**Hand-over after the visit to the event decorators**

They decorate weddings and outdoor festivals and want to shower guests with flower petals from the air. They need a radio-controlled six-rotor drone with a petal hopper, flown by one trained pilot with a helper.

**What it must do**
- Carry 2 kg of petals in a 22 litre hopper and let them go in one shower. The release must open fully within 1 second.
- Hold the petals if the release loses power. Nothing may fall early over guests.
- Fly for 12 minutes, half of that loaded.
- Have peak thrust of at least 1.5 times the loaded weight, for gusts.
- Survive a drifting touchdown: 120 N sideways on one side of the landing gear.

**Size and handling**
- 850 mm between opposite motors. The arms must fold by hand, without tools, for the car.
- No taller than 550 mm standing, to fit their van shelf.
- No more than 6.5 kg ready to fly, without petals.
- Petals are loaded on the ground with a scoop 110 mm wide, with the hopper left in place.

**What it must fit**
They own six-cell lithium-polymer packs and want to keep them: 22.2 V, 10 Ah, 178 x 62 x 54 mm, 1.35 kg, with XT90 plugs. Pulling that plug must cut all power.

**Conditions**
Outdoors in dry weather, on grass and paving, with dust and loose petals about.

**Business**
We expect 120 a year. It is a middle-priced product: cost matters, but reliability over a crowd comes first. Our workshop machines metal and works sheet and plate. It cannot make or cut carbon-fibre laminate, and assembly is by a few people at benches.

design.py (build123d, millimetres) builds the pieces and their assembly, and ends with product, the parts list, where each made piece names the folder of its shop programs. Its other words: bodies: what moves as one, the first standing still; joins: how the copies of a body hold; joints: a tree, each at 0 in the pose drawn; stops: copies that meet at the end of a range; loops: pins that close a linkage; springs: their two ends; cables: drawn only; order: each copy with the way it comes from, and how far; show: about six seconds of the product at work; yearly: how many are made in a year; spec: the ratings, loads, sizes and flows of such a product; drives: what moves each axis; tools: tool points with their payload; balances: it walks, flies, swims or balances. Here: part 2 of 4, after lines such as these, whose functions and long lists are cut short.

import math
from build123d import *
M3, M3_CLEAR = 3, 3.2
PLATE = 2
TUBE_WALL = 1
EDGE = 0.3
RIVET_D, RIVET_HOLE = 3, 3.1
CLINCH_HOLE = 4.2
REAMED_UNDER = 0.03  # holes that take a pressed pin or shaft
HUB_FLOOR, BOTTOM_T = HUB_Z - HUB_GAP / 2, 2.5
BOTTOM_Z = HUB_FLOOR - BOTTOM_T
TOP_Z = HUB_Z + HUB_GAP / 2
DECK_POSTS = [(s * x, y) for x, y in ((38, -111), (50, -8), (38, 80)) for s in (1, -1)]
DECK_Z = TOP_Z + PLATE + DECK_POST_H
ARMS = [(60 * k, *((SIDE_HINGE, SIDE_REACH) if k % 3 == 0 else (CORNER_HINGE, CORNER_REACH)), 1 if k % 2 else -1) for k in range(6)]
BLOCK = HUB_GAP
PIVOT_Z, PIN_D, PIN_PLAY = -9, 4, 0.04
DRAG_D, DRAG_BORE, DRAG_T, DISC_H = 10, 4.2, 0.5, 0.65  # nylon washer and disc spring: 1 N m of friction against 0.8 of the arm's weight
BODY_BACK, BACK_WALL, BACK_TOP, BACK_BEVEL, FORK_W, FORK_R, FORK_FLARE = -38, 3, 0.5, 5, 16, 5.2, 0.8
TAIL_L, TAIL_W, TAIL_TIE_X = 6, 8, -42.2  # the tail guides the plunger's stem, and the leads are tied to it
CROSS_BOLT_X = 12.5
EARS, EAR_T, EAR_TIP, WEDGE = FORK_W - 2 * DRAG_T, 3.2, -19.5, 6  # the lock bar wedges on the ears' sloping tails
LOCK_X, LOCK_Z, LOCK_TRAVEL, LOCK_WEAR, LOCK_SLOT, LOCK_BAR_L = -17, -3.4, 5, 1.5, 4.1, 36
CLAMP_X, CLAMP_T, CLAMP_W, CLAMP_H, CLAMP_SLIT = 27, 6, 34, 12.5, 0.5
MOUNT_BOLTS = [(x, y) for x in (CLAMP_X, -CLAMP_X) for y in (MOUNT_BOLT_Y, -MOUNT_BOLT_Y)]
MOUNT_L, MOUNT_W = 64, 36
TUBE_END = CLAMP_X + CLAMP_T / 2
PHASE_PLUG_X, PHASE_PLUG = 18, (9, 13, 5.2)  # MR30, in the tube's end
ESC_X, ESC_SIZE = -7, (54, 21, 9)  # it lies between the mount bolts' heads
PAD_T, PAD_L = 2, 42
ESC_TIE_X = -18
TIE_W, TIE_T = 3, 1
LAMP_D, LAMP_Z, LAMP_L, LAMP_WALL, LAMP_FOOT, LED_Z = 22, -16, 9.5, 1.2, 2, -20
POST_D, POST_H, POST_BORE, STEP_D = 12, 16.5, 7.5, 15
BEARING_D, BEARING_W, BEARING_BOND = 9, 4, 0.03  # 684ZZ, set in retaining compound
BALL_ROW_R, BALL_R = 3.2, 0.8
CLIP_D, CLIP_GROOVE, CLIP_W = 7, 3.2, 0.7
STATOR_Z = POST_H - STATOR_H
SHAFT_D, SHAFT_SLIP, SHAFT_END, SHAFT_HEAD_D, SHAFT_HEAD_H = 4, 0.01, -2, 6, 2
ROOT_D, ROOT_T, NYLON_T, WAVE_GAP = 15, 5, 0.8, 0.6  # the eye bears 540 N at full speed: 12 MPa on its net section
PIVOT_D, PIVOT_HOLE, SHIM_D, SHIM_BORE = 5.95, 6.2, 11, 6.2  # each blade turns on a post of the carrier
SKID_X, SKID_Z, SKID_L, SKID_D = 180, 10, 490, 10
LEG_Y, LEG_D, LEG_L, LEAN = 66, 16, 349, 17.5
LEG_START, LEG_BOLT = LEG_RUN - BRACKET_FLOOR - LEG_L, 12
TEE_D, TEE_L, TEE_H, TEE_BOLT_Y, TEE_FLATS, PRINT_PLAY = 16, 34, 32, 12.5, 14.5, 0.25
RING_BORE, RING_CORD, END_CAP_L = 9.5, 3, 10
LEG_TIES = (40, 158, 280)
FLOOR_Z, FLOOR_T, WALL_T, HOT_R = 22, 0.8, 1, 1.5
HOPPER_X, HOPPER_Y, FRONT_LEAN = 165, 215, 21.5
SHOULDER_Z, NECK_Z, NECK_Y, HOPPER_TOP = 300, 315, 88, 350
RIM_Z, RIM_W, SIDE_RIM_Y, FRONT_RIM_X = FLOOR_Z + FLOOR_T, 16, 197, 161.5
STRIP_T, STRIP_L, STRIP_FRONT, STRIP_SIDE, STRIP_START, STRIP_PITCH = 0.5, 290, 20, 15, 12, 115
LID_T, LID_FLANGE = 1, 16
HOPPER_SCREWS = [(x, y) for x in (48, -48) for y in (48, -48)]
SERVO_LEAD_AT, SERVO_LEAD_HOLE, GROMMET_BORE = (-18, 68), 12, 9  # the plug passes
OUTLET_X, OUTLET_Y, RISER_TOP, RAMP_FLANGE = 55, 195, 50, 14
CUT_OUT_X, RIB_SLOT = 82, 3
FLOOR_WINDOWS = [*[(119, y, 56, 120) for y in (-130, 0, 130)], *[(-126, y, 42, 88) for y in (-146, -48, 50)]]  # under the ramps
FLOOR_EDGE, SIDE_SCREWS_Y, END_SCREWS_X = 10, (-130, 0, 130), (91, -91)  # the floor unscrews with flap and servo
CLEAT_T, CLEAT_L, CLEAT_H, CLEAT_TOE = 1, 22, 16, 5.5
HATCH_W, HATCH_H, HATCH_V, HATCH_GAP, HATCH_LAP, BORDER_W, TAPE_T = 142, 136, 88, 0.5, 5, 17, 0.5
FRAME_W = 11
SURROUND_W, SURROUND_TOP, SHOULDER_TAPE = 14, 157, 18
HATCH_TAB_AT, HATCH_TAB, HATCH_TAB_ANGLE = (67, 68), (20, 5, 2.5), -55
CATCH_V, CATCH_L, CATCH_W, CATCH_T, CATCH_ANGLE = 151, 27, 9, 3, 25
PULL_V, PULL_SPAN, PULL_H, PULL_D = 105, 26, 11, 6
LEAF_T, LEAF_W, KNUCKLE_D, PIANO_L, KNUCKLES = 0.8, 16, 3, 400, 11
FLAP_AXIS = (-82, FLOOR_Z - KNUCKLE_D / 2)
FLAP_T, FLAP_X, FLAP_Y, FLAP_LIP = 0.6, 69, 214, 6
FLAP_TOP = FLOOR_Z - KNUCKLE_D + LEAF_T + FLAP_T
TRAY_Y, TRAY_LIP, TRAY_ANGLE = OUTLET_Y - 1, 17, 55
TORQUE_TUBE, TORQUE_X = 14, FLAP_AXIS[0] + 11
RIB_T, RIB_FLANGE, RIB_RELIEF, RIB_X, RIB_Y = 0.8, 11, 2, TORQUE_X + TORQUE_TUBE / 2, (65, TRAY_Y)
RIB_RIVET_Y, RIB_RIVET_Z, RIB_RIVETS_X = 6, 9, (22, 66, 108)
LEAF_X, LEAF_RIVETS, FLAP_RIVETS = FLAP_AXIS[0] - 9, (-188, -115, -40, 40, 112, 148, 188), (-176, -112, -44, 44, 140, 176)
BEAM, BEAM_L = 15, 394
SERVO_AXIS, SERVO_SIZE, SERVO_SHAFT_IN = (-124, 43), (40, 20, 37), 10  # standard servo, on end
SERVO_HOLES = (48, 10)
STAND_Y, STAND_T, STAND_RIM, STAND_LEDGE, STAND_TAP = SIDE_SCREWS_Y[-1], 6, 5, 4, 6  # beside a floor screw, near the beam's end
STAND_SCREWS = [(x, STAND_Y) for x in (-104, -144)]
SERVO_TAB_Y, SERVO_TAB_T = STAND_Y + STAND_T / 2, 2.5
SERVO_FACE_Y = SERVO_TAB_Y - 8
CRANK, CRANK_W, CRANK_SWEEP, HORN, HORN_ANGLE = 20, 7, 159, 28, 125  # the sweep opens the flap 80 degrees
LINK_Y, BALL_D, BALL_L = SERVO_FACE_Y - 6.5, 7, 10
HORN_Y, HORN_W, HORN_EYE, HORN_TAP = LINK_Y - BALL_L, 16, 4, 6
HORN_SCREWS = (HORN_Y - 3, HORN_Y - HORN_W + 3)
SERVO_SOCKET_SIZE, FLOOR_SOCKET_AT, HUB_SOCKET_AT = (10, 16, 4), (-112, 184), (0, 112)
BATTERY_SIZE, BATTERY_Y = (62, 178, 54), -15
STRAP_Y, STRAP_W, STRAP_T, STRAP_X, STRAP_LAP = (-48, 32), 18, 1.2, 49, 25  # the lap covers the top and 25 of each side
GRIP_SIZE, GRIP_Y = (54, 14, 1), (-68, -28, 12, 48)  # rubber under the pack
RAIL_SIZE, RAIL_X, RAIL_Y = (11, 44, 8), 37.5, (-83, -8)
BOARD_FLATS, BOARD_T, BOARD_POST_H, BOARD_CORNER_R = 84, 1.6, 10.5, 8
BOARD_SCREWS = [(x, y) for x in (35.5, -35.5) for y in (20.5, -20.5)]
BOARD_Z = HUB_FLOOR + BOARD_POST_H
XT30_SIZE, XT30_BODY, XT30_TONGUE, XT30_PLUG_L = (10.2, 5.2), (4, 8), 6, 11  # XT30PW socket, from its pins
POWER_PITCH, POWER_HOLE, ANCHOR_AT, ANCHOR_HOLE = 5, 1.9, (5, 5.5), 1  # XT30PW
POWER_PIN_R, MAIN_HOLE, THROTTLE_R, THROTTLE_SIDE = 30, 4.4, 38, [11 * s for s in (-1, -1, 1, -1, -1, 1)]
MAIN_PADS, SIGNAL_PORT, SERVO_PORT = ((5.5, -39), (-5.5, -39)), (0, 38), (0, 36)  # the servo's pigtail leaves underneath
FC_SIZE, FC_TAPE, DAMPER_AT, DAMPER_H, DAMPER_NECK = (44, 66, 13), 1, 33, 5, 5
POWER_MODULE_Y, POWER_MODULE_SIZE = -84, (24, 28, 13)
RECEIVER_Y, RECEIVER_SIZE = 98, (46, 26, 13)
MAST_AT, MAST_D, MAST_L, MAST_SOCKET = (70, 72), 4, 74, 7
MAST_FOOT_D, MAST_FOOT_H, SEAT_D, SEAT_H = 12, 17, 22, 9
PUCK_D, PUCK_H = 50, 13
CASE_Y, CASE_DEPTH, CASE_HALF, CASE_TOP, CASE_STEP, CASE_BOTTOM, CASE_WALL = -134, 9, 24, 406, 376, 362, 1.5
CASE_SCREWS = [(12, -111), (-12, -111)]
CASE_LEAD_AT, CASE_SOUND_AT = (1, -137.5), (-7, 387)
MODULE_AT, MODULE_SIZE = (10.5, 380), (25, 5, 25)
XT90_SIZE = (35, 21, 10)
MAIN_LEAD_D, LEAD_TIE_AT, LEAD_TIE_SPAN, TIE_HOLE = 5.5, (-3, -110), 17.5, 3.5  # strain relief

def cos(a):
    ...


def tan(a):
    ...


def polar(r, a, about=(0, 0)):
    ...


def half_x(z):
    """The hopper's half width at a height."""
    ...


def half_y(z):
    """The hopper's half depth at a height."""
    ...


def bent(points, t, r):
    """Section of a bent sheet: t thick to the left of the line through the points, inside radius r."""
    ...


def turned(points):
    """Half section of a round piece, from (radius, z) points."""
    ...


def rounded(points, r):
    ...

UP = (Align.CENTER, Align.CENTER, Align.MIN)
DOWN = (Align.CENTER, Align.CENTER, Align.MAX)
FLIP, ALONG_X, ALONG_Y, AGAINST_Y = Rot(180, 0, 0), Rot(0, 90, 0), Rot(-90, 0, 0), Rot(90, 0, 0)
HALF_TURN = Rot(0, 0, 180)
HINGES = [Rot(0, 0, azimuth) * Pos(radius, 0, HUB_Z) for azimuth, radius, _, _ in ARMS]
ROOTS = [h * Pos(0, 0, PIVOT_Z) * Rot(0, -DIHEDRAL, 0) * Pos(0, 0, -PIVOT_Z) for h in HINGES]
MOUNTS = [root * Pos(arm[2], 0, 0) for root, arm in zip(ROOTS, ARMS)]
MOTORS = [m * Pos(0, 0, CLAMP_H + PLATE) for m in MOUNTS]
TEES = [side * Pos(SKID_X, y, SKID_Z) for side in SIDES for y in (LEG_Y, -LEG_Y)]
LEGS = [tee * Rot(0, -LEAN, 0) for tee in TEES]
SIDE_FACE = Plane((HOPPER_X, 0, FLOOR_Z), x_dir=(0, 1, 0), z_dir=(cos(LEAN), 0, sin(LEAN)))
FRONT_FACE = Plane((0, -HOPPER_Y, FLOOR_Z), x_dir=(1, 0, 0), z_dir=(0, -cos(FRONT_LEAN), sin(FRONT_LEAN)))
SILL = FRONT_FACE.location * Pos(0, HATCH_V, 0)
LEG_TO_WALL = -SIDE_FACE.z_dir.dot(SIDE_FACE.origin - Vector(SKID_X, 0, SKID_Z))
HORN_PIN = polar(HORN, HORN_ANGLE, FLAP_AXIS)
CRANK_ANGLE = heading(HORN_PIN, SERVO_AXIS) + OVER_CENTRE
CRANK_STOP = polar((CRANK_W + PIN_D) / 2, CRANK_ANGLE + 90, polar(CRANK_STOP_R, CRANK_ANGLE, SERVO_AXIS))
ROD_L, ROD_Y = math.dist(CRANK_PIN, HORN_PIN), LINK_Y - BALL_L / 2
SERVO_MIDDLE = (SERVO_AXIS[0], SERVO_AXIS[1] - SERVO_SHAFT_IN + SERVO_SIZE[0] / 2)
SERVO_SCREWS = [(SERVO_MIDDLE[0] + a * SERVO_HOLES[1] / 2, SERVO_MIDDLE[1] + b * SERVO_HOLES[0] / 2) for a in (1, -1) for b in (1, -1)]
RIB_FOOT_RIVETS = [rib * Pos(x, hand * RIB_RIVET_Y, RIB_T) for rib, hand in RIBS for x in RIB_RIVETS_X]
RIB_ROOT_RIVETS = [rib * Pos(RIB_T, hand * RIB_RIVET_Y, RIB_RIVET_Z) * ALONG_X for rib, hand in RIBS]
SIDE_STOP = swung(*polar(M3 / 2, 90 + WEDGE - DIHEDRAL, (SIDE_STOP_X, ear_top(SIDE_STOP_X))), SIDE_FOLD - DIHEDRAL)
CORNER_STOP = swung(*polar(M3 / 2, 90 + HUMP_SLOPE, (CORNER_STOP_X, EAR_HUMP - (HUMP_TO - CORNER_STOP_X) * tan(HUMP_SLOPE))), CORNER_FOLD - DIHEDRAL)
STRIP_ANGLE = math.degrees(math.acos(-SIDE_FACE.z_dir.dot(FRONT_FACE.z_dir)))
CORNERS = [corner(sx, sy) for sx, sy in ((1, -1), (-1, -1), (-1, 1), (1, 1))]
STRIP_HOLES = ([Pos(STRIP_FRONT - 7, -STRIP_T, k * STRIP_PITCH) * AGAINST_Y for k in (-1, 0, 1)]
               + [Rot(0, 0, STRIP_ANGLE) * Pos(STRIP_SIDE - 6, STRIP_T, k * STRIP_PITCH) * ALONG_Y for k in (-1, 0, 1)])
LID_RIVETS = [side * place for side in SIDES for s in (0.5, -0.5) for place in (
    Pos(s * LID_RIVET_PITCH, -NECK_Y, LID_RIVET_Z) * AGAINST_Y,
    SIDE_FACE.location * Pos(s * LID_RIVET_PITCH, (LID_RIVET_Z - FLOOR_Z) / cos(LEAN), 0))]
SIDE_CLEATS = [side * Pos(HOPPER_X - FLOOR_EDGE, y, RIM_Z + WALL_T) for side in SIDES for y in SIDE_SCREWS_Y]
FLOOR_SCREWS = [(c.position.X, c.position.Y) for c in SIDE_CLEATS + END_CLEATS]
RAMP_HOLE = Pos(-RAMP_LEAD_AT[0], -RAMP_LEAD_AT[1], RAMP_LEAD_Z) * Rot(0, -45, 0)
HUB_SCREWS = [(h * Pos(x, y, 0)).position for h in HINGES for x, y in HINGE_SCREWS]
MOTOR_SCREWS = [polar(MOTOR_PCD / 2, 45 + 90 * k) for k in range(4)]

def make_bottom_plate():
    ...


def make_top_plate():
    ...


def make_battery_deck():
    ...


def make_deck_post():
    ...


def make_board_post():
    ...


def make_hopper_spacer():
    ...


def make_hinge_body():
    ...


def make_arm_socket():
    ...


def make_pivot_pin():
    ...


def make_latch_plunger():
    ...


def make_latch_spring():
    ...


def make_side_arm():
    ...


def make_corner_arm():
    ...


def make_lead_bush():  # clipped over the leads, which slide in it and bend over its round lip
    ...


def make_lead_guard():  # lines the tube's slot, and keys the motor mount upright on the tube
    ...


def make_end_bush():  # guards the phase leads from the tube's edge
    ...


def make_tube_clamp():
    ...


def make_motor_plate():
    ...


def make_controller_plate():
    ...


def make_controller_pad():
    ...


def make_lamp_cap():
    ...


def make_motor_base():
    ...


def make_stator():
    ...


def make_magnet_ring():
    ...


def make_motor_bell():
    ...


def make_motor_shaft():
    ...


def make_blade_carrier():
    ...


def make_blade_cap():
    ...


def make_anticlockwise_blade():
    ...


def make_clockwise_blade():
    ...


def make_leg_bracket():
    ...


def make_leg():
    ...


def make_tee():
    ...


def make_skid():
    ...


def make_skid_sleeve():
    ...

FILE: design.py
def make_side_wall():
    knee = RIM_Z + 4.5
    up = lambda z: (z - FLOOR_Z) / cos(LEAN)
    half = [(y - 0.4, up(z)) for y, z in ((half_y(knee), knee), (half_y(SHOULDER_Z), SHOULDER_Z), (NECK_Y, NECK_Z), (NECK_Y, HOPPER_TOP))]
    ties = [SIDE_FACE.to_local_coords((leg * Pos(0, 0, s)).position) for leg in LEGS[:2] for s in LEG_TIES]
    with BuildPart() as wall:
        with BuildSketch(SIDE_FACE):
            Polygon(*half, *[(-y, v) for y, v in reversed(half)], align=None)
            with Locations(*[(p.X + s * (LEG_D + TIE_T) / 2, p.Y) for p in ties for s in (1, -1)]):
                RectangleRounded(TIE_T + 1, TIE_W + 1.5, 0.5, mode=Mode.SUBTRACT)
        extrude(amount=-WALL_T)
        extrude(Plane.XZ * bent([(HOPPER_X - RIM_W, RIM_Z), (half_x(RIM_Z), RIM_Z), (half_x(knee), knee)], WALL_T, HOT_R), SIDE_RIM_Y, both=True)
        with Locations(*[c * hole for c in CORNERS[::3] for hole in STRIP_HOLES[3:]], *LID_RIVETS[1:4:2]):
            Cylinder(RIVET_HOLE / 2, 4, mode=Mode.SUBTRACT)
        with Locations(*SIDE_CLEATS[:3]):
            Cylinder(M3_CLEAR / 2 + 0.3, 4, mode=Mode.SUBTRACT)
    return wall.part


def make_corner_strip():
    with BuildPart() as strip:
        extrude(bent([(STRIP_FRONT, 0), (0, 0), polar(STRIP_SIDE, STRIP_ANGLE)], STRIP_T, STRIP_T), STRIP_L / 2, both=True)
        with Locations(*STRIP_HOLES):
            Cylinder(RIVET_HOLE / 2, 2, mode=Mode.SUBTRACT)
    return strip.part


def make_hopper_top():
    x = lambda z: half_x(z) - WALL_T / cos(LEAN)
    y, low = NECK_Y - WALL_T, HOPPER_TOP - LID_FLANGE
    with BuildPart() as lid:
        extrude(Plane.XZ * bent([(x(low), low), (x(HOPPER_TOP), HOPPER_TOP), (-x(HOPPER_TOP), HOPPER_TOP), (-x(low), low)], LID_T, LID_T), y - 3, both=True)
        extrude(Plane.YZ * bent([(y, low), (y, HOPPER_TOP), (-y, HOPPER_TOP), (-y, low)], LID_T, LID_T), x(HOPPER_TOP) - 3, both=True)
        with BuildSketch(Plane.XY.offset(HOPPER_TOP)):
            with Locations(*HOPPER_SCREWS):
                Circle(CLINCH_HOLE / 2)
            with Locations(SERVO_LEAD_AT):
                Circle(SERVO_LEAD_HOLE / 2)
        extrude(amount=-LID_T, mode=Mode.SUBTRACT)
        with Locations(*LID_RIVETS):
            Cylinder(RIVET_HOLE / 2, 6, mode=Mode.SUBTRACT)
    return lid.part


def make_ramp():
    x = lambda z: half_x(z) - 2 * WALL_T / cos(LEAN)
    top = RISER_TOP + (x(RISER_TOP) - OUTLET_X) / (1 + tan(LEAN))
    line = [(x(top + RAMP_FLANGE), top + RAMP_FLANGE), (x(top), top), (OUTLET_X, RISER_TOP), (OUTLET_X, RIM_Z + WALL_T)]  # it stands on the end walls' rims
    inside = FRONT_FACE.offset(-WALL_T - 0.3)
    with BuildPart() as ramp:
        extrude(Plane.XZ * bent(line, WALL_T, HOT_R), half_y(RIM_Z) - 5, both=True)
        split(bisect_by=inside, keep=Keep.BOTTOM)
        split(bisect_by=Plane(HALF_TURN * inside.location), keep=Keep.BOTTOM)
        with BuildSketch(Plane.YZ.offset(OUTLET_X)):  # the riser's ends butt on the end walls
            edge = [(half_y(z) - WALL_T / cos(FRONT_LEAN), z) for z in (RIM_Z + WALL_T + HOT_R, RISER_TOP - 2)]
            Polygon(*edge, *[(-y, z) for y, z in reversed(edge)], align=None)
        extrude(amount=WALL_T)
        with Locations(*[(OUTLET_X, s * (y - RIB_T / 2), FLAP_TOP) for y in RIB_Y for s in (1, -1)]):  # the flap's ribs pass
            Box(4 * WALL_T, RIB_SLOT, TORQUE_TUBE + 1.5, align=UP, mode=Mode.SUBTRACT)
        with Locations(RAMP_HOLE):
            Cylinder(SERVO_LEAD_HOLE / 2, 6, mode=Mode.SUBTRACT)
    return ramp.part


def make_hopper_floor():
    with BuildPart() as floor:
        with BuildSketch():
            RectangleRounded(2 * HOPPER_X, 2 * HOPPER_Y, 2)
            with Locations((FLAP_AXIS[0], 0)):
                RectangleRounded(CUT_OUT_X - FLAP_AXIS[0], 2 * OUTLET_Y, 1, align=(Align.MIN, Align.CENTER), mode=Mode.SUBTRACT)
            for x, y, w, h in FLOOR_WINDOWS:
                with Locations((x, y)):
                    RectangleRounded(w, h, 6, mode=Mode.SUBTRACT)
            with Locations(*FLOOR_SCREWS):
                Circle(M3_CLEAR / 2 + 0.2, mode=Mode.SUBTRACT)
            with Locations(*[(LEAF_X, y) for y in LEAF_RIVETS]):
                Circle(RIVET_HOLE / 2, mode=Mode.SUBTRACT)
            with Locations(*STAND_SCREWS):
                Circle(M3_CLEAR / 2, mode=Mode.SUBTRACT)
        extrude(amount=FLOOR_T)
    return floor.part


def cleat(lean):
    """An angle in the corner between a wall and its rim, about the floor screw."""
    heel = (FLOOR_EDGE - (FLOOR_T + WALL_T) * tan(lean) - WALL_T / cos(lean), 0)
    with BuildPart() as angle:
        extrude(Plane.XZ * bent([(-CLEAT_TOE, 0), heel, polar(CLEAT_H, 90 + lean, heel)], CLEAT_T, CLEAT_T), CLEAT_L / 2, both=True)
        Cylinder(CLINCH_HOLE / 2, CLEAT_T, align=UP, mode=Mode.SUBTRACT)
    return angle.part


def make_side_cleat():
    return cleat(LEAN)


def make_end_cleat():
    return cleat(FRONT_LEAN)


def make_hatch():
    with BuildPart() as hatch:
        with BuildSketch():
            RectangleRounded(HATCH_W, HATCH_H, 2, align=(Align.CENTER, Align.MIN))
            with Locations(*[(s * PULL_SPAN / 2, PULL_V) for s in (1, -1)]):
                Circle(1.2, mode=Mode.SUBTRACT)
        extrude(amount=-WALL_T)
    return hatch.part


def make_hatch_border():
    with BuildPart() as border:
        with BuildSketch():
            with Locations((0, BORDER_W + HATCH_GAP)):
                RectangleRounded(HATCH_W, HATCH_H - BORDER_W - HATCH_GAP, 2, align=(Align.CENTER, Align.MIN))
            RectangleRounded(HATCH_W - 2 * BORDER_W, HATCH_H - BORDER_W, 2, align=(Align.CENTER, Align.MIN), mode=Mode.SUBTRACT)
        extrude(amount=TAPE_T)
    return border.part


def beside_strip(v):
    """How far the front wall lies bare from its middle, at a height above the sill."""
    return half_x(FLOOR_Z + (HATCH_V + v) * cos(FRONT_LEAN)) - STRIP_FRONT - 2


def make_hatch_surround():
    inner, top = HATCH_W / 2 + HATCH_GAP, (beside_strip(SURROUND_TOP), SURROUND_TOP)
    x = inner + SURROUND_W
    half = [(x, 0), (x, SURROUND_TOP - (x - top[0]) / tan(LEAN) / cos(FRONT_LEAN)), top]
    with BuildPart() as surround:
        with BuildSketch():
            Polygon(*half, *[(-u, v) for u, v in reversed(half)], align=None)
            RectangleRounded(2 * inner, 2 * (HATCH_H + HATCH_GAP), 2 + HATCH_GAP, mode=Mode.SUBTRACT)
            with Locations((0, CATCH_V)):
                Circle(M3_CLEAR / 2, mode=Mode.SUBTRACT)
        extrude(amount=TAPE_T)
    return surround.part


def make_shoulder_tape():
    top = (SHOULDER_Z - FLOOR_Z) / cos(FRONT_LEAN) - HATCH_V - 2
    half = [(beside_strip(v), v) for v in (top - SHOULDER_TAPE, top)]
    with BuildPart() as tape:
        with BuildSketch():
            Polygon(*half, *[(-u, v) for u, v in reversed(half)], align=None)
        extrude(amount=TAPE_T)
    return tape.part


def make_hatch_tab():  # a finger tab that stands off the wall
    length, width, t = HATCH_TAB
    with BuildPart() as tab:
        with BuildSketch(Plane.XY.offset(TAPE_T)):
            with Locations((-width / 2, 0)):
                SlotOverall(length + width / 2, width, align=(Align.MIN, Align.CENTER))
        extrude(amount=t)
        Cylinder(width / 2, TAPE_T, align=UP)
    return tab.part


def make_hatch_tape():
    with BuildPart() as tape:
        with BuildSketch():
            RectangleRounded(HATCH_W, 2 * BORDER_W, 1)
        extrude(amount=TAPE_T)
    return tape.part


def make_hatch_frame():
    x = HATCH_W / 2 + FRAME_W
    with BuildPart() as frame:
        with BuildSketch():
            add(rounded([(-x, -FRAME_W), (x, -FRAME_W), (x, HATCH_H), (x - 24, CATCH_V + 9), (24 - x, CATCH_V + 9), (-x, HATCH_H)], 4))
            with Locations((0, HATCH_H / 2)):
                RectangleRounded(HATCH_W - 2 * HATCH_LAP, HATCH_H - 2 * HATCH_LAP, 4, mode=Mode.SUBTRACT)
            with Locations((0, CATCH_V)):
                Circle(M3_CLEAR / 2, mode=Mode.SUBTRACT)
        extrude(amount=WALL_T)
    return frame.part


def make_hatch_catch():
    with BuildPart() as catch:
        with BuildSketch():
            with Locations((0, CATCH_W / 2)):
                RectangleRounded(CATCH_W, CATCH_L + CATCH_W / 2, 2.5, align=(Align.CENTER, Align.MAX))
        extrude(amount=CATCH_T)
        chamfer(catch.edges().filter_by(Plane.XY), 0.6)
        Cylinder(M3_CLEAR / 2 + 0.05, CATCH_T, align=UP, mode=Mode.SUBTRACT)
    return catch.part


def make_hatch_pull():
    x, r = PULL_SPAN / 2, PULL_D / 2
    with BuildPart() as pull:
        with BuildSketch(Plane.XZ):
            RectangleRounded(2 * (x + r), 2 * PULL_H, 7)
            RectangleRounded(2 * (x - r), 2 * (PULL_H - 3), 3, mode=Mode.SUBTRACT)
            split(bisect_by=Plane.XZ, keep=Keep.BOTTOM)
        extrude(amount=2.5, both=True)
        with GridLocations(PULL_SPAN, 0, 2, 1):
            Cylinder(0.85, 6.5, align=UP, mode=Mode.SUBTRACT)
    return pull.part


# ---- Flap and its drive
def make_flap():
    low, left = FLAP_TOP - FLAP_LIP, FLAP_AXIS[0] + KNUCKLE_D / 2 + 0.7
    start, end, edge = left + 8, FLAP_X - 2.5, (FLAP_X, FLAP_TOP)
    with BuildPart() as flap:
        extrude(Plane.XZ * bent([polar(TRAY_LIP, TRAY_ANGLE, edge), edge, (left, FLAP_TOP)], FLAP_T, FLAP_T), TRAY_Y, both=True)
        extrude(Plane.YZ.offset(start) * bent([(FLAP_Y, low), (FLAP_Y, FLAP_TOP), (-FLAP_Y, FLAP_TOP), (-FLAP_Y, low)], FLAP_T, FLAP_T), end - start, dir=(1, 0, 0))
        with Locations(*[(TORQUE_X, y, FLAP_TOP) for y in HORN_SCREWS]):
            Cylinder(M3_CLEAR / 2, 4, mode=Mode.SUBTRACT)
        with Locations(*[(TORQUE_X, y, FLAP_TOP) for y in FLAP_RIVETS], *RIB_FOOT_RIVETS):
            Cylinder(RIVET_HOLE / 2, 4, mode=Mode.SUBTRACT)
    return flap.part


def make_front_rib():  # about the torque tube's lower edge
    length = FLAP_X - RIB_X - 2.5
    nose = [(FLAP_X - RIB_X - 0.6 + z / tan(TRAY_ANGLE), z) for z in (RIB_RELIEF, TORQUE_TUBE)]
    with BuildPart() as rib:
        extrude(Plane.YZ.offset(RIB_RELIEF) * bent([(0, TORQUE_TUBE), (0, 0), (RIB_FLANGE, 0)], RIB_T, RIB_T), length - RIB_RELIEF, dir=(1, 0, 0))
        extrude(Plane.XY.offset(RIB_RELIEF) * bent([(0, RIB_FLANGE), (0, 0), (length, 0)], RIB_T, RIB_T), TORQUE_TUBE - RIB_RELIEF, dir=(0, 0, 1))
        with BuildSketch(Plane.XZ):
            Polygon((length, RIB_RELIEF), *nose, (length, TORQUE_TUBE), align=None)
        extrude(amount=RIB_T, dir=(0, 1, 0))
        with Locations(Pos(0, RIB_RIVET_Y, RIB_RIVET_Z) * ALONG_X, *[Pos(x, RIB_RIVET_Y, 0) for x in RIB_RIVETS_X]):
            Cylinder(RIVET_HOLE / 2, 4, mode=Mode.SUBTRACT)
    return rib.part


def make_rear_rib():
    with BuildPart() as rib:
        add(make_front_rib())
        mirror(about=Plane.XZ, mode=Mode.REPLACE)
    return rib.part


def make_hinge_beam():
    with BuildPart() as beam:
        with BuildSketch(Plane.XZ):
            Rectangle(BEAM, BEAM)
            Rectangle(BEAM - 2 * TUBE_WALL, BEAM - 2 * TUBE_WALL, mode=Mode.SUBTRACT)
        extrude(amount=BEAM_L / 2, both=True)
        with Locations(*[(0, y, 0) for y in LEAF_RIVETS]):
            Cylinder(RIVET_HOLE / 2, BEAM, align=DOWN, mode=Mode.SUBTRACT)
    return beam.part


def make_torque_tube():
    with BuildPart() as tube:
        with BuildSketch(Plane.XZ):
            Rectangle(TORQUE_TUBE, TORQUE_TUBE)
            Rectangle(TORQUE_TUBE - 2 * TUBE_WALL, TORQUE_TUBE - 2 * TUBE_WALL, mode=Mode.SUBTRACT)
        extrude(amount=TRAY_Y, both=True)
        with Locations(*[(0, y, 0) for y in HORN_SCREWS]):
            Cylinder(M3_CLEAR / 2, TORQUE_TUBE, mode=Mode.SUBTRACT)
        with Locations(*[Pos(0, y, 0) * FLIP for y in FLAP_RIVETS], *[Pos(0, p.position.Y, RIB_RIVET_Z - TORQUE_TUBE / 2) * ALONG_X for p in RIB_ROOT_RIVETS]):
            Cylinder(RIVET_HOLE / 2, TORQUE_TUBE, align=UP, mode=Mode.SUBTRACT)
    return tube.part


def make_flap_horn():
    seat, left, right = FLAP_TOP + TORQUE_TUBE, TORQUE_X - TORQUE_TUBE / 2, TORQUE_X + TORQUE_TUBE / 2
    (x, z), under = HORN_PIN, HORN_PIN[1] - HORN_EYE
    with BuildPart() as horn:
        with BuildSketch(Plane.XZ.offset(-HORN_Y)) as side:
            Polygon((left, seat), (right, seat), (right, seat + 4), (TORQUE_X + 2.5, seat + 7), (x, z + HORN_EYE), (x, under), (left, under), align=None)
            fillet(side.vertices().sort_by_distance((left, under, 0))[0], 4)
            with Locations(HORN_PIN):
                Circle(HORN_EYE)
        extrude(amount=HORN_W, dir=(0, -1, 0))
        with Locations(Pos(x, HORN_Y, z) * ALONG_Y):
            Cylinder(M3 / 2, HORN_TAP, align=DOWN, mode=Mode.SUBTRACT)
        with Locations(*[(TORQUE_X, y, seat) for y in HORN_SCREWS]):
            Cylinder(M3 / 2, TORQUE_TUBE, align=UP, mode=Mode.SUBTRACT)
    return horn.part


def servo_bracket_outline():
    x, z = SERVO_MIDDLE
    side, top = SERVO_SIZE[1] / 2 + STAND_RIM, z + SERVO_HOLES[0] / 2 + STAND_RIM
    left, step, ledge = STAND_SCREWS[1][0] - 4, LEAF_X - BEAM / 2, RIM_Z + BEAM
    with BuildSketch() as outline:  # its ledge bears on the hinge beam
        Polygon((left, RIM_Z), (step, RIM_Z), (step, ledge), (LEAF_X, ledge), (LEAF_X, ledge + STAND_LEDGE), (step - 4, ledge + 2 * STAND_LEDGE), (x + side, z + 5),
                (x + side, top), (x - side, top), (x - side, z - 5), (left, ledge - 2), align=None)
        fillet(outline.vertices().group_by(Axis.Y)[-1], 4)
        with Locations(SERVO_MIDDLE):
            RectangleRounded(SERVO_SIZE[1] + 0.6, SERVO_SIZE[0] + 0.6, 1, mode=Mode.SUBTRACT)
    return outline.sketch


def make_servo_bracket():
    with BuildPart() as bracket:
        extrude(Plane.XZ.offset(-STAND_Y) * servo_bracket_outline(), STAND_T / 2, both=True)
        with Locations(*[Pos(x, STAND_Y, z) * ALONG_Y for x, z in SERVO_SCREWS]):
            Cylinder(M3 / 2, STAND_T, mode=Mode.SUBTRACT)
        with Locations(Pos(CRANK_STOP[0], STAND_Y, CRANK_STOP[1]) * ALONG_Y):
            Cylinder((PIN_D - REAMED_UNDER) / 2, STAND_T, mode=Mode.SUBTRACT)
        with Locations(*[(x, y, RIM_Z) for x, y in STAND_SCREWS]):
            Cylinder(M3 / 2, STAND_TAP, align=UP, mode=Mode.SUBTRACT)
    return bracket.part


def make_hinge_cap():  # about the floor screw, which a key reaches through it
    with BuildPart() as cap:
        with Locations((0, FLOOR_EDGE, 0)):
            Box(20, HOPPER_Y - PIANO_L / 2 - 0.5, 6, align=(Align.CENTER, Align.MAX, Align.MAX))
        fillet(cap.edges().group_by(Axis.Z)[0], 1)
        Cylinder(3.1, 6, align=DOWN, mode=Mode.SUBTRACT)
    return cap.part


def make_flap_tab():
    with BuildPart() as tab:
        with BuildSketch():
            RectangleRounded(14, 12, 3)
            split(bisect_by=Plane.XZ, keep=Keep.TOP)
        extrude(amount=-3.2)
    return tab.part


# ---- Electrics
def make_distribution_board():
    with BuildPart() as board:
        with BuildSketch() as face:
            RegularPolygon(BOARD_FLATS / 2, 6, major_radius=False, rotation=30)
            fillet(face.vertices(), BOARD_CORNER_R)
            with Locations(*BOARD_SCREWS):
                Circle(M3_CLEAR / 2, mode=Mode.SUBTRACT)
            with Locations(*MAIN_PADS):
                Circle(MAIN_HOLE / 2, mode=Mode.SUBTRACT)
            with PolarLocations(POWER_PIN_R, len(ARMS)), GridLocations(0, POWER_PITCH, 1, 2):
                Circle(POWER_HOLE / 2, mode=Mode.SUBTRACT)
            with PolarLocations(POWER_PIN_R + ANCHOR_AT[0], len(ARMS)), GridLocations(0, 2 * ANCHOR_AT[1], 1, 2):
                Circle(ANCHOR_HOLE / 2, mode=Mode.SUBTRACT)
        extrude(amount=BOARD_T)
    return board.part


def make_battery_rail():
    with BuildPart() as rail:
        with BuildSketch():
            RectangleRounded(*RAIL_SIZE[:2], 2)
        extrude(amount=RAIL_SIZE[2])
    return rail.part


def make_battery_grip():
    with BuildPart() as grip:
        with BuildSketch():
            RectangleRounded(*GRIP_SIZE[:2], 2)
        extrude(amount=GRIP_SIZE[2])
    return grip.part


def make_battery_pad():
    with BuildPart() as pad:
        with BuildSketch() as face:
            Rectangle(48, 36)
            fillet(face.vertices().group_by(Axis.Y)[-1], 16)
            fillet(face.vertices().group_by(Axis.Y)[0], 4)
        extrude(amount=PAD_T)
    return pad.part


def make_mast():
    with BuildPart() as mast:
        Cylinder(MAST_D / 2, MAST_L, align=UP)
    return mast.part


def make_mast_foot():
    r, bore = MAST_FOOT_D / 2, MAST_D / 2 + 0.05
    with BuildPart() as foot:
        revolve(turned([(M3 / 2, 0), (r - EDGE, 0), (r, EDGE), (r, 6), (4, 12), (4, MAST_FOOT_H - EDGE), (4 - EDGE, MAST_FOOT_H), (bore, MAST_FOOT_H),
                        (bore, MAST_FOOT_H - MAST_SOCKET), (M3 / 2, MAST_FOOT_H - MAST_SOCKET)]))
    return foot.part


def make_antenna_seat():
    r, bore = SEAT_D / 2, MAST_D / 2 + 0.05
    with BuildPart() as seat:
        revolve(turned([(bore, 0), (4 - EDGE, 0), (4, EDGE), (4, 5), (r, SEAT_H - 1.5), (r, SEAT_H), (0, SEAT_H), (0, MAST_SOCKET), (bore, MAST_SOCKET)]))
    return seat.part


def make_front_case():
    h, w, foot = CASE_HALF, CASE_WALL, TOP_Z + PLATE
    outline = lambda i: [(-h + i, CASE_STEP + i), (-4 + i, CASE_STEP + i), (-4 + i, CASE_BOTTOM + i), (h - i, CASE_BOTTOM + i), (h - i, CASE_TOP - i), (-h + i, CASE_TOP - i)]
    back = Plane.XZ.offset(-CASE_Y)
    with BuildPart() as case:
        extrude(back * rounded(outline(0), 2), CASE_DEPTH, dir=(0, -1, 0))
        extrude(back * rounded(outline(w), 1), CASE_DEPTH - w, dir=(0, -1, 0), mode=Mode.SUBTRACT)
        with BuildSketch(Plane.XY.offset(foot)):
            with Locations((0, CASE_Y - CASE_DEPTH + 1)):
                Rectangle(2 * h - 2, CASE_DEPTH - 1, align=(Align.CENTER, Align.MIN))
                RectangleRounded(36, CASE_SCREWS[0][1] + 6 - CASE_Y + CASE_DEPTH - 1, 3, align=(Align.CENTER, Align.MIN))
            with Locations(*CASE_SCREWS):
                Circle(M3_CLEAR / 2 + 0.1, mode=Mode.SUBTRACT)
        extrude(amount=3)
        with Locations(Pos(MODULE_AT[0], CASE_Y - CASE_DEPTH, MODULE_AT[1]) * ALONG_Y):
            Cylinder(4.5, 2 * w, mode=Mode.SUBTRACT)
        with Locations(Pos(CASE_SOUND_AT[0], CASE_Y - CASE_DEPTH, CASE_SOUND_AT[1]) * ALONG_Y):
            Cylinder(1.5, 2 * w, mode=Mode.SUBTRACT)
        with BuildSketch(Plane.XY.offset(foot)):  # the balance lead comes down here
            with Locations(CASE_LEAD_AT):
                SlotOverall(7, 4)
        extrude(amount=CASE_TOP - foot, mode=Mode.SUBTRACT)
    return case.part


# ---- Bought units
def block(size, r):
    with BuildPart() as unit:
        Box(*size, align=UP)
        fillet(unit.edges(), r)
    return unit.part


def make_battery():
    return block(BATTERY_SIZE, 4)


def make_battery_strap():
    x, z = BATTERY_SIZE[0] / 2, PLATE + GRIP_SIZE[2] + BATTERY_SIZE[2]
    with BuildSketch() as inside:
        Polygon((-STRAP_X, 0), (STRAP_X, 0), (STRAP_X, PLATE), (x, z), (-x, z), (-STRAP_X, PLATE), align=None)
        fillet(inside.vertices().group_by(Axis.Y)[-1], 5)
    with BuildPart() as strap:
        with BuildSketch(Plane.XZ):
            offset(inside.sketch, 2 * STRAP_T)
            split(bisect_by=Plane.XZ.offset(STRAP_LAP - z), keep=Keep.BOTTOM)
            offset(inside.sketch, STRAP_T, mode=Mode.ADD)
            add(inside.sketch, mode=Mode.SUBTRACT)
        extrude(amount=STRAP_W / 2, both=True)
    return strap.part


def make_speed_controller():
    return block(ESC_SIZE, 1.5)


def make_flight_controller():
    with BuildPart() as unit:
        Box(FC_SIZE[0] - 10, FC_SIZE[1] - 10, FC_TAPE, align=UP)
        with Locations((0, 0, FC_TAPE)):
            add(block(FC_SIZE, 2))
    return unit.part


def make_power_module():
    return block(POWER_MODULE_SIZE, 1.5)


def make_receiver():
    return block(RECEIVER_SIZE, 1.5)


def make_front_module():
    with BuildPart() as unit:
        Box(*MODULE_SIZE, align=(Align.CENTER, Align.MAX, Align.CENTER))
        fillet(unit.edges().filter_by(Axis.Y), 2)
        Cylinder(1.5, 2 * MODULE_SIZE[1] + 1.6, rotation=(90, 0, 0))
        split(bisect_by=Plane.XZ, keep=Keep.TOP)
    return unit.part


def make_antenna():
    with BuildPart() as puck:
        Cylinder(PUCK_D / 2, PUCK_H - 2, align=UP)
        fillet(puck.edges().group_by(Axis.Z)[-1], 5)
        fillet(puck.edges().group_by(Axis.Z)[0], 3)
        with Locations((0, 0, PUCK_H - 2)):
            Cone(PUCK_D / 2 - 7, PUCK_D / 2 - 12, 2, align=UP)
    return puck.part


def xt90(male):
    """An XT90 housing: plus at the square side, toward +y, and minus at the bevelled side."""
    length, w, t = XT90_SIZE
    shape = lambda i: [(w / 2 - i, t / 2 - i), (-w / 2 + 3 + i / 2, t / 2 - i), (-w / 2 + i, 2 - i / 2), (-w / 2 + i, -2 + i / 2), (-w / 2 + 3 + i / 2, -t / 2 + i), (w / 2 - i, -t / 2 + i)]
    with BuildPart() as plug:
        extrude(Plane.YZ * rounded(shape(0), 0.8), length - (0 if male else 10), dir=(1, 0, 0))
        extrude(Plane.YZ.offset(length - 10) * rounded(shape(1), 0.5), 10, dir=(1, 0, 0), mode=Mode.SUBTRACT if male else Mode.ADD)
        with Locations(*[Pos(length - 5, y, 0) * ALONG_X for y in (5.5, -5.5)]):
            Cylinder(2.25, 10, mode=Mode.ADD if male else Mode.SUBTRACT)
        with Locations(*[(12, 0, s * t / 2) for s in (1, -1)]):  # grips
            Box(12, 11, 1, mode=Mode.SUBTRACT)
    return plug.part


def make_battery_plug():
    return xt90(False)


def make_aircraft_plug():
    return xt90(True)


def make_balance_plug():
    return block((34, 9, 7), 1.5)


def keyed(width, height, wall=0):
    """Section of an XT30 or MR30 housing, whose minus side is bevelled."""
    w, h, bevel = width / 2 - wall, height / 2 - wall, 1.2
    with BuildSketch(Plane.YZ) as section:
        Polygon((-w, -h), (w - bevel, -h), (w, bevel - h), (w, h - bevel), (w - bevel, h), (-w, h), align=None)
    return section.sketch


def make_arm_power_socket():
    (back, front), axis = XT30_BODY, XT30_SIZE[1] / 2
    with BuildPart() as socket:
        with Locations((back, 0, 0)):
            Box(front - back, *XT30_SIZE, align=(Align.MIN, Align.CENTER, Align.MIN))
        extrude(Pos(front, 0, axis) * keyed(*XT30_SIZE, 0.6), XT30_TONGUE, dir=(1, 0, 0))
        with GridLocations(0, POWER_PITCH, 1, 2):
            with Locations((0, 0, axis)):
                Box(back + 1, 2, 2, align=(Align.MIN, Align.CENTER, Align.CENTER))
                Cylinder(POWER_HOLE / 2 - 0.1, axis + 2.5, align=DOWN)
        with Locations((ANCHOR_AT[0], 0, 0)):
            Box(1, 2 * ANCHOR_AT[1] + 1, 1, align=UP)
            with GridLocations(0, 2 * ANCHOR_AT[1], 1, 2):
                Cylinder(ANCHOR_HOLE / 2 - 0.1, 2.2, align=DOWN)
    return socket.part


def make_arm_power_plug():
    with BuildPart() as plug:
        extrude(keyed(*XT30_SIZE), XT30_PLUG_L, dir=(1, 0, 0))
        extrude(keyed(*XT30_SIZE, 0.62), XT30_TONGUE, dir=(1, 0, 0), mode=Mode.SUBTRACT)
    return plug.part


def make_phase_socket():
    length, *section = PHASE_PLUG
    with BuildPart() as socket:
        extrude(keyed(*section), length, dir=(-1, 0, 0))
        extrude(keyed(*section, 0.6), 5, dir=(1, 0, 0))
    return socket.part


def make_phase_plug():
    length, *section = PHASE_PLUG
    with BuildPart() as plug:
        extrude(keyed(*section), length, dir=(1, 0, 0))
        extrude(keyed(*section, 0.62), 5, dir=(1, 0, 0), mode=Mode.SUBTRACT)
    return plug.part


def make_damper():
    n, top = DAMPER_NECK / 2, DAMPER_H + 2 * PLATE
    with BuildPart() as damper:
        revolve(turned([(1, -1.2), (n + 0.3, -1.2), (n + 1, 0), (n, 0), (n, PLATE), (n + 1.2, PLATE), (n + 2.2, top / 2), (n + 1.2, top - PLATE), (n, top - PLATE),
                        (n, top), (n + 1, top), (n + 0.3, top + 1.2), (1, top + 1.2)]))
    return damper.part


def make_grommet(bore=GROMMET_BORE / 2):
    r = SERVO_LEAD_HOLE / 2
    with BuildPart() as grommet:
        revolve(turned([(bore, -LID_T - 1.5), (r + 1, -LID_T - 1.5), (r + 1, -LID_T), (r, -LID_T), (r, 0), (r + 1, 0), (r + 1, 1.5), (bore, 1.5)]))
    return grommet.part


def make_blanking_grommet():
    return make_grommet(0)


def make_servo_case():
    length, w, depth = SERVO_SIZE
    with BuildPart() as case:
        with BuildSketch(Plane.XZ.offset(-SERVO_FACE_Y)):
            with Locations(SERVO_MIDDLE):
                RectangleRounded(w, length, 1.5)
        extrude(amount=-depth)
        with BuildSketch(Plane.XZ.offset(-SERVO_TAB_Y)):
            with Locations(SERVO_MIDDLE):
                RectangleRounded(w - 1, SERVO_HOLES[0] + 7, 1.5)
            with Locations(*SERVO_SCREWS):
                Circle(1.7, mode=Mode.SUBTRACT)
        extrude(amount=-SERVO_TAB_T)
        with Locations(Pos(SERVO_AXIS[0], SERVO_FACE_Y, SERVO_AXIS[1]) * ALONG_Y):
            Cylinder(3, 8, align=UP, mode=Mode.SUBTRACT)
    return case.part


def make_servo_shaft():
    with BuildPart() as shaft:  # 25-tooth spline
        revolve(turned([(0, -7.9), (2.95, -7.9), (2.95, 4.5), (M3 / 2, 4.5), (M3 / 2, -1.5), (0, -1.5)]))
    return shaft.part

def make_servo_horn():
    face = SERVO_FACE_Y - LINK_Y
    with BuildPart() as horn:
        with BuildSketch(Plane.XY.offset(face)):
            with Locations((CRANK / 2, 0)):
                SlotCenterToCenter(CRANK, CRANK_W)
        extrude(amount=-3.5)
        with Locations((0, 0, face)):
            Cylinder(5.5, face - 0.8, align=DOWN)
            Cylinder(M3_CLEAR / 2, face, align=DOWN, mode=Mode.SUBTRACT)
        Cylinder(2.95, 4.5, align=UP, mode=Mode.SUBTRACT)
        with Locations((CRANK, 0, 0)):
            Cylinder(M3 / 2, face, align=UP, mode=Mode.SUBTRACT)
    return horn.part


def make_pushrod():
    with BuildPart() as rod:
        with Locations(Pos(ROD_L / 2, 0, 0) * ALONG_X):
            Cylinder(M3 / 2, ROD_L - 8)
        with BuildSketch(Plane.YZ.offset(ROD_L / 2)):  # turned here to set its length
            RegularPolygon(2, 6, major_radius=False)
        extrude(amount=1.5, both=True)
        for x, turn in ((0, 90), (ROD_L, -90)):
            with Locations(Pos(x, 0, 0) * Rot(0, turn, 0) * Pos(0, 0, 4)):
                Cylinder(2.5, 13, align=UP)
            with Locations((x, 0, 0)):
                Cylinder(4.9, 4)
                Sphere(BALL_D / 2 + 0.03, mode=Mode.SUBTRACT)
    return rod.part


def make_link_ball():
    with BuildPart() as ball:
        Sphere(BALL_D / 2)
        Cylinder(2.4, BALL_L)
        Cylinder(M3 / 2 + 0.05, BALL_L, mode=Mode.SUBTRACT)
    return ball.part


def make_servo_socket():
    w, length, t = SERVO_SOCKET_SIZE
    with BuildPart() as socket:
        Box(w, length, t, align=(Align.CENTER, Align.MAX, Align.MIN))
        with Locations((0, 0, t / 2)):
            Box(w - 2, length, t - 1.4, mode=Mode.SUBTRACT)
    return socket.part


def make_servo_plug():
    w, length, t = SERVO_SOCKET_SIZE
    with BuildPart() as plug:
        with Locations((0, 0, t / 2)):
            Box(w - 1.96, length, t - 1.36)
    return plug.part


def piano_leaf(moving):
    """One leaf of a reverse-assembled piano hinge; the fixed one keeps the pin."""
    s, r, pitch = 1 if moving else -1, KNUCKLE_D / 2, PIANO_L / KNUCKLES
    holes = [(TORQUE_X, y, M3_CLEAR) for y in FLAP_RIVETS + HORN_SCREWS] if moving else [(LEAF_X, y, RIVET_HOLE) for y in LEAF_RIVETS]
    with BuildPart() as leaf:
        with Locations((s * (LEAF_W + r + 0.2) / 2, 0, -s * (r - LEAF_T / 2))):
            Box(LEAF_W - r - 0.2, PIANO_L, LEAF_T)
        for k in range(moving, KNUCKLES, 2):
            y = (k + 0.5) * pitch - PIANO_L / 2
            with Locations((0, y, 0)):
                Cylinder(r, pitch - 0.2, rotation=(90, 0, 0))
            with Locations((s * 1.5, y, -s * (r - LEAF_T / 2))):
                Box(3, pitch - 0.2, LEAF_T)
        Cylinder(r - LEAF_T + (0.03 if moving else -0.02), PIANO_L - 0.2, rotation=(90, 0, 0), mode=Mode.SUBTRACT if moving else Mode.ADD)
        for x, y, d in holes:
            with Locations((x - FLAP_AXIS[0], y, 0)):
                Cylinder(d / 2, 2 * KNUCKLE_D, mode=Mode.SUBTRACT)
    return leaf.part


def make_fixed_leaf():
    return piano_leaf(0)


def make_moving_leaf():
    return piano_leaf(1)


def make_leg_tie():
    r, back = LEG_D / 2, LEG_TO_WALL + WALL_T
    with BuildPart() as tie:
        with BuildSketch():
            for grow, mode in ((TIE_T, Mode.ADD), (0, Mode.SUBTRACT)):
                Circle(r + grow, mode=mode)
                Rectangle(back + grow, 2 * (r + grow), align=(Align.MAX, Align.CENTER), mode=mode)
        extrude(amount=TIE_W / 2, both=True)
        with Locations((r + 2, 0, 0)):  # the head lies outside
            Box(4, 5, TIE_W + 1.5)
    return tie.part


def make_controller_tie():
    top, low = -CLAMP_H, -CLAMP_H - PLATE - PAD_T - ESC_SIZE[2]
    a, b = MOUNT_W / 2, ESC_SIZE[1] / 2
    with BuildPart() as tie:
        with BuildSketch(Plane.YZ) as loop:
            Polygon((-b, low), (b, low), (a, top - PLATE), (a, top), (-a, top), (-a, top - PLATE), align=None)
            inside = loop.sketch_local.faces()[0]
            offset(amount=TIE_T)
            add(inside, mode=Mode.SUBTRACT)
        extrude(amount=TIE_W / 2, both=True)
        with Locations((0, 0, low)):
            Box(TIE_W + 1.5, 5, 3.5, align=DOWN)
    return tie.part


def make_hinge_tie():  # round the arm's leads and the hinge body's tail
    half = [(TAIL_W / 2, 2 * LOCK_Z - BACK_TOP), (TAIL_W / 2, BACK_TOP), (2.7, BACK_TOP + 2.3), (0.6, BACK_TOP + 3.9)]
    with BuildPart() as tie:
        with BuildSketch(Plane.YZ) as loop:
            Polygon(*half, *[(-y, z) for y, z in reversed(half)], align=None)
            inside = loop.sketch_local.faces()[0]
            offset(amount=TIE_T)
            add(inside, mode=Mode.SUBTRACT)
        extrude(amount=TIE_W / 2, both=True)
        with Locations((0, 0, half[-1][1])):
            Box(TIE_W + 1.5, 5, 3.5, align=UP)
    return tie.part


def make_lead_tie():
    with BuildPart() as tie:
        with BuildSketch(Plane.XZ) as loop:
            Rectangle(LEAD_TIE_SPAN - TIE_T, BOTTOM_T + MAIN_LEAD_D, align=(Align.CENTER, Align.MIN))
            fillet(loop.vertices().group_by(Axis.Y)[-1], MAIN_LEAD_D / 2)
            inside = loop.sketch_local.faces()[0]
            offset(amount=TIE_T)
            add(inside, mode=Mode.SUBTRACT)
        extrude(amount=TIE_W / 2, both=True)
        with Locations((0, 0, BOTTOM_T + MAIN_LEAD_D)):
            Box(5, TIE_W + 1.5, 4, align=UP)
    return tie.part


def make_skid_cap():
    with BuildPart() as cap:
        Cylinder(SKID_D / 2 + 1, END_CAP_L + 1.5, align=UP)
        fillet(cap.edges().group_by(Axis.Z)[-1], 2)
        Cylinder(SKID_D / 2 - 0.15, END_CAP_L, align=UP, mode=Mode.SUBTRACT)
    return cap.part


# ---- Standard parts
def ring(outside, bore, height):
    with BuildPart() as part:
        Cylinder(outside / 2, height, align=UP)
        Cylinder(bore / 2, height, align=UP, mode=Mode.SUBTRACT)
    return part.part


def make_button_screw(length):
    with BuildPart() as screw:
        with BuildSketch(Plane.XZ):
            with BuildLine():
                Polyline((1.2, 1.65), (0, 1.65), (0, -length), (1.15, -length), (M3 / 2, 0.35 - length), (M3 / 2, 0), (2.85, 0), (2.85, 0.25))
                RadiusArc((2.85, 0.25), (1.2, 1.65), -3.2)
            make_face()
        revolve()
        with BuildSketch(Plane.XY.offset(1.65)):
            RegularPolygon(1, 6, major_radius=False)
        extrude(amount=-1.04, mode=Mode.SUBTRACT)
    return screw.part


def make_tapping_screw(d, length, head, high):
    with BuildPart() as screw:
        revolve(turned([(0, -length), (0.3, -length), (d / 2, 0.8 * d - length), (d / 2, 0), (head / 2, 0), (head / 2, 0.55 * high), (head / 3, high), (0, high)]))
    return screw.part


def make_lock_nut(d=M3, flats=5.5, hexagon=2.4, height=4):
    with BuildPart() as nut:
        with BuildSketch():
            RegularPolygon(flats / 2, 6, major_radius=False)
        extrude(amount=hexagon)
        with Locations((0, 0, hexagon)):
            Cone(0.47 * flats, 0.4 * flats, height - hexagon, align=UP)
        Cylinder(d / 2, height, align=UP, mode=Mode.SUBTRACT)
    return nut.part


def make_clinch_nut():
    with BuildPart() as nut:
        revolve(turned([(M3 / 2, -0.9), (CLINCH_HOLE / 2, -0.9), (CLINCH_HOLE / 2, 0), (3.15, 0), (3.15, 1.5), (M3 / 2, 1.5)]))
    return nut.part


def make_rivet(grip):
    with BuildPart() as rivet:
        with BuildSketch(Plane.XZ):
            with BuildLine():
                Polyline((2.6, 0), (RIVET_D / 2, 0), (RIVET_D / 2, -grip), (2.6, -grip))
                RadiusArc((2.6, -grip), (0, -grip - 1.8), 2.8)
                Line((0, -grip - 1.8), (0, 1.8))
                RadiusArc((0, 1.8), (2.6, 0), 2.8)
            make_face()
        revolve()
    return rivet.part


def make_e_clip():
    with BuildPart() as clip:
        with BuildSketch():
            Circle(CLIP_D / 2)
            Circle(CLIP_GROOVE / 2, mode=Mode.SUBTRACT)
            Rectangle(CLIP_D, 2.7, align=(Align.MIN, Align.CENTER), mode=Mode.SUBTRACT)
        extrude(amount=0.6)
    return clip.part


def make_dowel(length):
    with BuildPart() as pin:
        Cylinder(PIN_D / 2, length, align=UP)
        chamfer(pin.edges().filter_by(GeomType.CIRCLE), 0.4)
    return pin.part


def make_outer_ring():  # with the shields and the row of balls
    r = BEARING_D / 2
    with BuildPart() as race:
        revolve(turned([(3.7, 0), (r, 0), (r, BEARING_W), (3.7, BEARING_W), (3.7, BEARING_W - 0.3), (2.85, BEARING_W - 0.3), (2.85, 0.3), (3.7, 0.3)]))
        with Locations((0, 0, BEARING_W / 2)):
            Torus(BALL_ROW_R, BALL_R)
    return race.part


def make_inner_ring():
    with BuildPart() as race:
        add(ring(5.6, SHAFT_D, BEARING_W))
        with Locations((0, 0, BEARING_W / 2)):
            Torus(BALL_ROW_R, BALL_R + 0.02, mode=Mode.SUBTRACT)
    return race.part


def make_o_ring():
    with BuildPart() as o:
        Torus((RING_BORE + RING_CORD) / 2, RING_CORD / 2)
    return o.part


def make_led():
    with BuildPart() as led:
        Cylinder(2.5, 8.6, align=UP)
        fillet(led.edges().group_by(Axis.Z)[-1], 2.4)
        Cylinder(2.9, 1, align=UP)
        Box(3, 0.5, 4, align=DOWN)
    return led.part


DECK_TOP = DECK_Z + PLATE
BATTERY_Z = DECK_TOP + GRIP_SIZE[2]
BATTERY_FRONT = BATTERY_Y - BATTERY_SIZE[1] / 2
MAST_Z = TOP_Z + PLATE + MAST_FOOT_H - MAST_SOCKET
PUCK_Z = MAST_Z + MAST_L - MAST_SOCKET + SEAT_H
ESC_Z = -CLAMP_H - PLATE - PAD_T
BATTERY_PLUG = Pos(54, -160, 375) * Rot(0, 98, 0) * AGAINST_Y
AIRCRAFT_PLUG = Pos(32, -160, 292) * Rot(0, 10, 0) * AGAINST_Y
BALANCE_PLUG = Pos(-16, -112, 428) * Rot(0, 30, 0) * AGAINST_Y
SERVO_SHAFT = Pos(SERVO_AXIS[0], SERVO_FACE_Y, SERVO_AXIS[1]) * AGAINST_Y * Rot(0, 0, CRANK_ANGLE)
CATCH = SILL * Pos(0, CATCH_V, 0)
SOCKETS = [Rot(0, 0, arm[0]) * Pos(POWER_PIN_R, 0, BOARD_Z + BOARD_T) for arm in ARMS]
PLUGS = [p * Pos(XT30_BODY[1], 0, XT30_SIZE[1] / 2) for p in SOCKETS]
SERVO_PLUGS = [Pos(*FLOOR_SOCKET_AT, RIM_Z), Pos(*HUB_SOCKET_AT, BOTTOM_Z) * Rot(0, 0, -90) * FLIP]
LEG_BOLTS = [leg * Pos(0, 0, LEG_START + s) * ALONG_Y for leg in LEGS for s in (LEG_BOLT, LEG_L - LEG_BOLT)]
SKID_BOLTS = [tee * Pos(0, TEE_BOLT_Y, 0) * ALONG_X for tee in TEES]
CROSS_BOLTS = [root * Pos(CROSS_BOLT_X, 0, 0) * AGAINST_Y for root in ROOTS]
PINS = [h * Pos(0, 0, PIVOT_Z) * AGAINST_Y for h in HINGES]
STOP_SCREWS = [h * Pos(x, 0, z) * side * Pos(0, 0, BLOCK / 2) for k, h in enumerate(HINGES) for x, z in [CORNER_STOP if k % 3 else SIDE_STOP]
               for side in (ALONG_Y, AGAINST_Y)]
LATCHES = [h * Pos(LOCK_X, 0, LOCK_Z) for h in HINGES]
LEAF_UNDER = FLAP_AXIS[1] - KNUCKLE_D / 2

if __name__ == "__main__":
    screw = {length: make_button_screw(length) for length in (6, 8, 10, 12, 14, 16, 20, 30, 35)}
    nut, clip, lead_bush, lead_guard, end_bush = make_lock_nut(), make_e_clip(), make_lead_bush(), make_lead_guard(), make_end_bush()
    pivot_nut, pivot_washer, pivot_spring = make_lock_nut(PIN_D, 7, 3.2, 5), ring(DRAG_D, DRAG_BORE, DRAG_T), ring(DRAG_D, DRAG_BORE, DISC_H)
    hinge_tie, phase_socket, phase_plug = make_hinge_tie(), make_phase_socket(), make_phase_plug()
    hinge_body, arm_socket, pivot_pin, plunger = make_hinge_body(), make_arm_socket(), make_pivot_pin(), make_latch_plunger()
    spring, lock_bar, side_arm, corner_arm = make_latch_spring(), make_dowel(LOCK_BAR_L), make_side_arm(), make_corner_arm()
    clamp, motor_plate, controller_plate, pad = make_tube_clamp(), make_motor_plate(), make_controller_plate(), make_controller_pad()
    controller, controller_tie, lamp_cap, led = make_speed_controller(), make_controller_tie(), make_lamp_cap(), make_led()
    base, stator, magnet_ring, bell, shaft = make_motor_base(), make_stator(), make_magnet_ring(), make_motor_bell(), make_motor_shaft()
    outer_ring, inner_ring = make_outer_ring(), make_inner_ring()
    carrier, cap, anticlockwise, clockwise = make_blade_carrier(), make_blade_cap(), make_anticlockwise_blade(), make_clockwise_blade()
    nylon_washer, wave_washer = ring(SHIM_D, SHIM_BORE, NYLON_T), ring(SHIM_D, SHIM_BORE, WAVE_GAP)
    bracket, leg, tee, skid, sleeve = make_leg_bracket(), make_leg(), make_tee(), make_skid(), make_skid_sleeve()
    o_ring, skid_cap, leg_tie = make_o_ring(), make_skid_cap(), make_leg_tie()
    side_wall, ramp, strip, hinge_cap, clinch_nut = make_side_wall(), make_ramp(), make_corner_strip(), make_hinge_cap(), make_clinch_nut()
    strip_rivet, lid_rivet = make_rivet(STRIP_T + WALL_T), make_rivet(LID_T + WALL_T)
    side_cleat, end_cleat, grommet, ball = make_side_cleat(), make_end_cleat(), make_grommet(), make_link_ball()
    leaf_rivet, flap_rivet = make_rivet(LEAF_T + FLOOR_T + TUBE_WALL), make_rivet(LEAF_T + FLAP_T + TUBE_WALL)
    foot_rivet, root_rivet, front_rib, rear_rib = make_rivet(RIB_T + FLAP_T), make_rivet(RIB_T + TUBE_WALL), make_front_rib(), make_rear_rib()
    pull_screw, flap_tab, grip = make_tapping_screw(2.2, 6.5, 4.2, 1.8), make_flap_tab(), make_battery_grip()
    servo_socket, servo_plug = make_servo_socket(), make_servo_plug()
    deck_post, board_post, spacer, damper = make_deck_post(), make_board_post(), make_hopper_spacer(), make_damper()
    power_socket, power_plug, strap, rail = make_arm_power_socket(), make_arm_power_plug(), make_battery_strap(), make_battery_rail()
    assembly = Compound(children=[
        Pos(0, 0, BOTTOM_Z) * make_bottom_plate(),  # Bottom plate-1
        Pos(0, 0, TOP_Z) * make_top_plate(),  # Top plate-1
        Pos(0, 0, DECK_Z) * make_battery_deck(),  # Battery deck-1
        *[Pos(x, y, TOP_Z + PLATE) * deck_post for x, y in DECK_POSTS],  # Deck post
        *[Pos(x, y, TOP_Z) * FLIP * screw[6] for x, y in DECK_POSTS],  # Post screw
        *[Pos(x, y, DECK_TOP) * screw[6] for x, y in DECK_POSTS],  # Deck screw
        *[h * hinge_body for h in HINGES],  # Hinge body
        *[Pos(p.X, p.Y, BOTTOM_Z) * FLIP * screw[8] for p in HUB_SCREWS],  # Hub screw
        *[Pos(p.X, p.Y, TOP_Z + PLATE) * screw[8] for p in HUB_SCREWS],  # Hub screw
        *[p * Pos(0, 0, EARS / 2) * pivot_pin for p in PINS],  # Pivot pin
        *[p * FLIP * Pos(0, 0, EARS / 2) * pivot_washer for p in PINS],  # Pivot washer
        *[p * FLIP * Pos(0, 0, BLOCK / 2) * pivot_spring for p in PINS],  # Pivot disc spring
        *[p * FLIP * Pos(0, 0, BLOCK / 2 + DISC_H) * pivot_nut for p in PINS],  # Pivot nut
        *[p * screw[10] for p in STOP_SCREWS],  # Stop screw
        *[h * Pos(TAIL_TIE_X, 0, 0) * hinge_tie for h in HINGES],  # Hinge tie
        *[p * ALONG_X * plunger for p in LATCHES],  # Latch plunger
        *[p * ALONG_Y * Pos(0, 0, -LOCK_BAR_L / 2) * lock_bar for p in LATCHES],  # Lock bar
        *[h * Pos(BODY_BACK + BACK_WALL, 0, LOCK_Z) * ALONG_X * spring for h in HINGES],  # Latch spring
        *[root * arm_socket for root in ROOTS],  # Arm socket
        *[root * lead_bush for root in ROOTS],  # Lead bush
        *[m * Pos(TUBE_END, 0, 0) * ALONG_X * end_bush for m in MOUNTS],  # End bush
        *[m * lead_guard for m in MOUNTS],  # Lead guard
        *[m * Pos(PHASE_PLUG_X, 0, 0) * phase_socket for m in MOUNTS],  # Phase socket
        *[m * Pos(PHASE_PLUG_X, 0, 0) * phase_plug for m in MOUNTS],  # Phase plug
        *[root * side_arm for root in ROOTS[::3]],  # Side arm
        *[root * corner_arm for k, root in enumerate(ROOTS) if k % 3],  # Corner arm
        *[p * Pos(0, 0, BLOCK / 2) * screw[35] for p in CROSS_BOLTS],  # Arm bolt
        *[p * FLIP * Pos(0, 0, BLOCK / 2) * nut for p in CROSS_BOLTS],  # Arm nut
        *[m * Pos(x, 0, 0) * Rot(a, 0, 0) * clamp for m in MOUNTS for a in (0, 180) for x in (CLAMP_X, -CLAMP_X)],  # Tube clamp
        *[m * Pos(0, 0, CLAMP_H) * motor_plate for m in MOUNTS],  # Motor plate
        *[m * Pos(0, 0, -CLAMP_H - PLATE) * controller_plate for m in MOUNTS],  # Controller plate
        *[m * Pos(x, y, -CLAMP_H - PLATE) * FLIP * screw[35] for m in MOUNTS for x, y in MOUNT_BOLTS],  # Mount bolt
        *[m * Pos(x, y, 0) * nut for m in MOTORS for x, y in MOUNT_BOLTS],  # Mount nut
        *[m * Pos(0, 0, ESC_Z) * pad for m in MOUNTS],  # Controller pad
        *[m * Pos(ESC_X, 0, ESC_Z - ESC_SIZE[2]) * controller for m in MOUNTS],  # Speed controller
        *[m * Pos(ESC_TIE_X, 0, 0) * controller_tie for m in MOUNTS],  # Controller tie
        *[m * lamp_cap for m in MOUNTS],  # Lamp cap
        *[m * Pos(MOUNT_L / 2 - 0.7, 0, LED_Z) * ALONG_X * led for m in MOUNTS],  # Tip lamp
        *[m * base for m in MOTORS],  # Motor base
        *[m * Pos(x, y, -PLATE) * FLIP * screw[6] for m in MOTORS for x, y in MOTOR_SCREWS],  # Motor screw
        *[m * Pos(0, 0, STATOR_Z) * stator for m in MOTORS],  # Stator
        *[m * Pos(0, 0, z) * outer_ring for m in MOTORS for z in (0, POST_H - BEARING_W)],  # Bearing outer ring
        *[m * Pos(0, 0, z) * inner_ring for m in MOTORS for z in (0, POST_H - BEARING_W)],  # Bearing inner ring
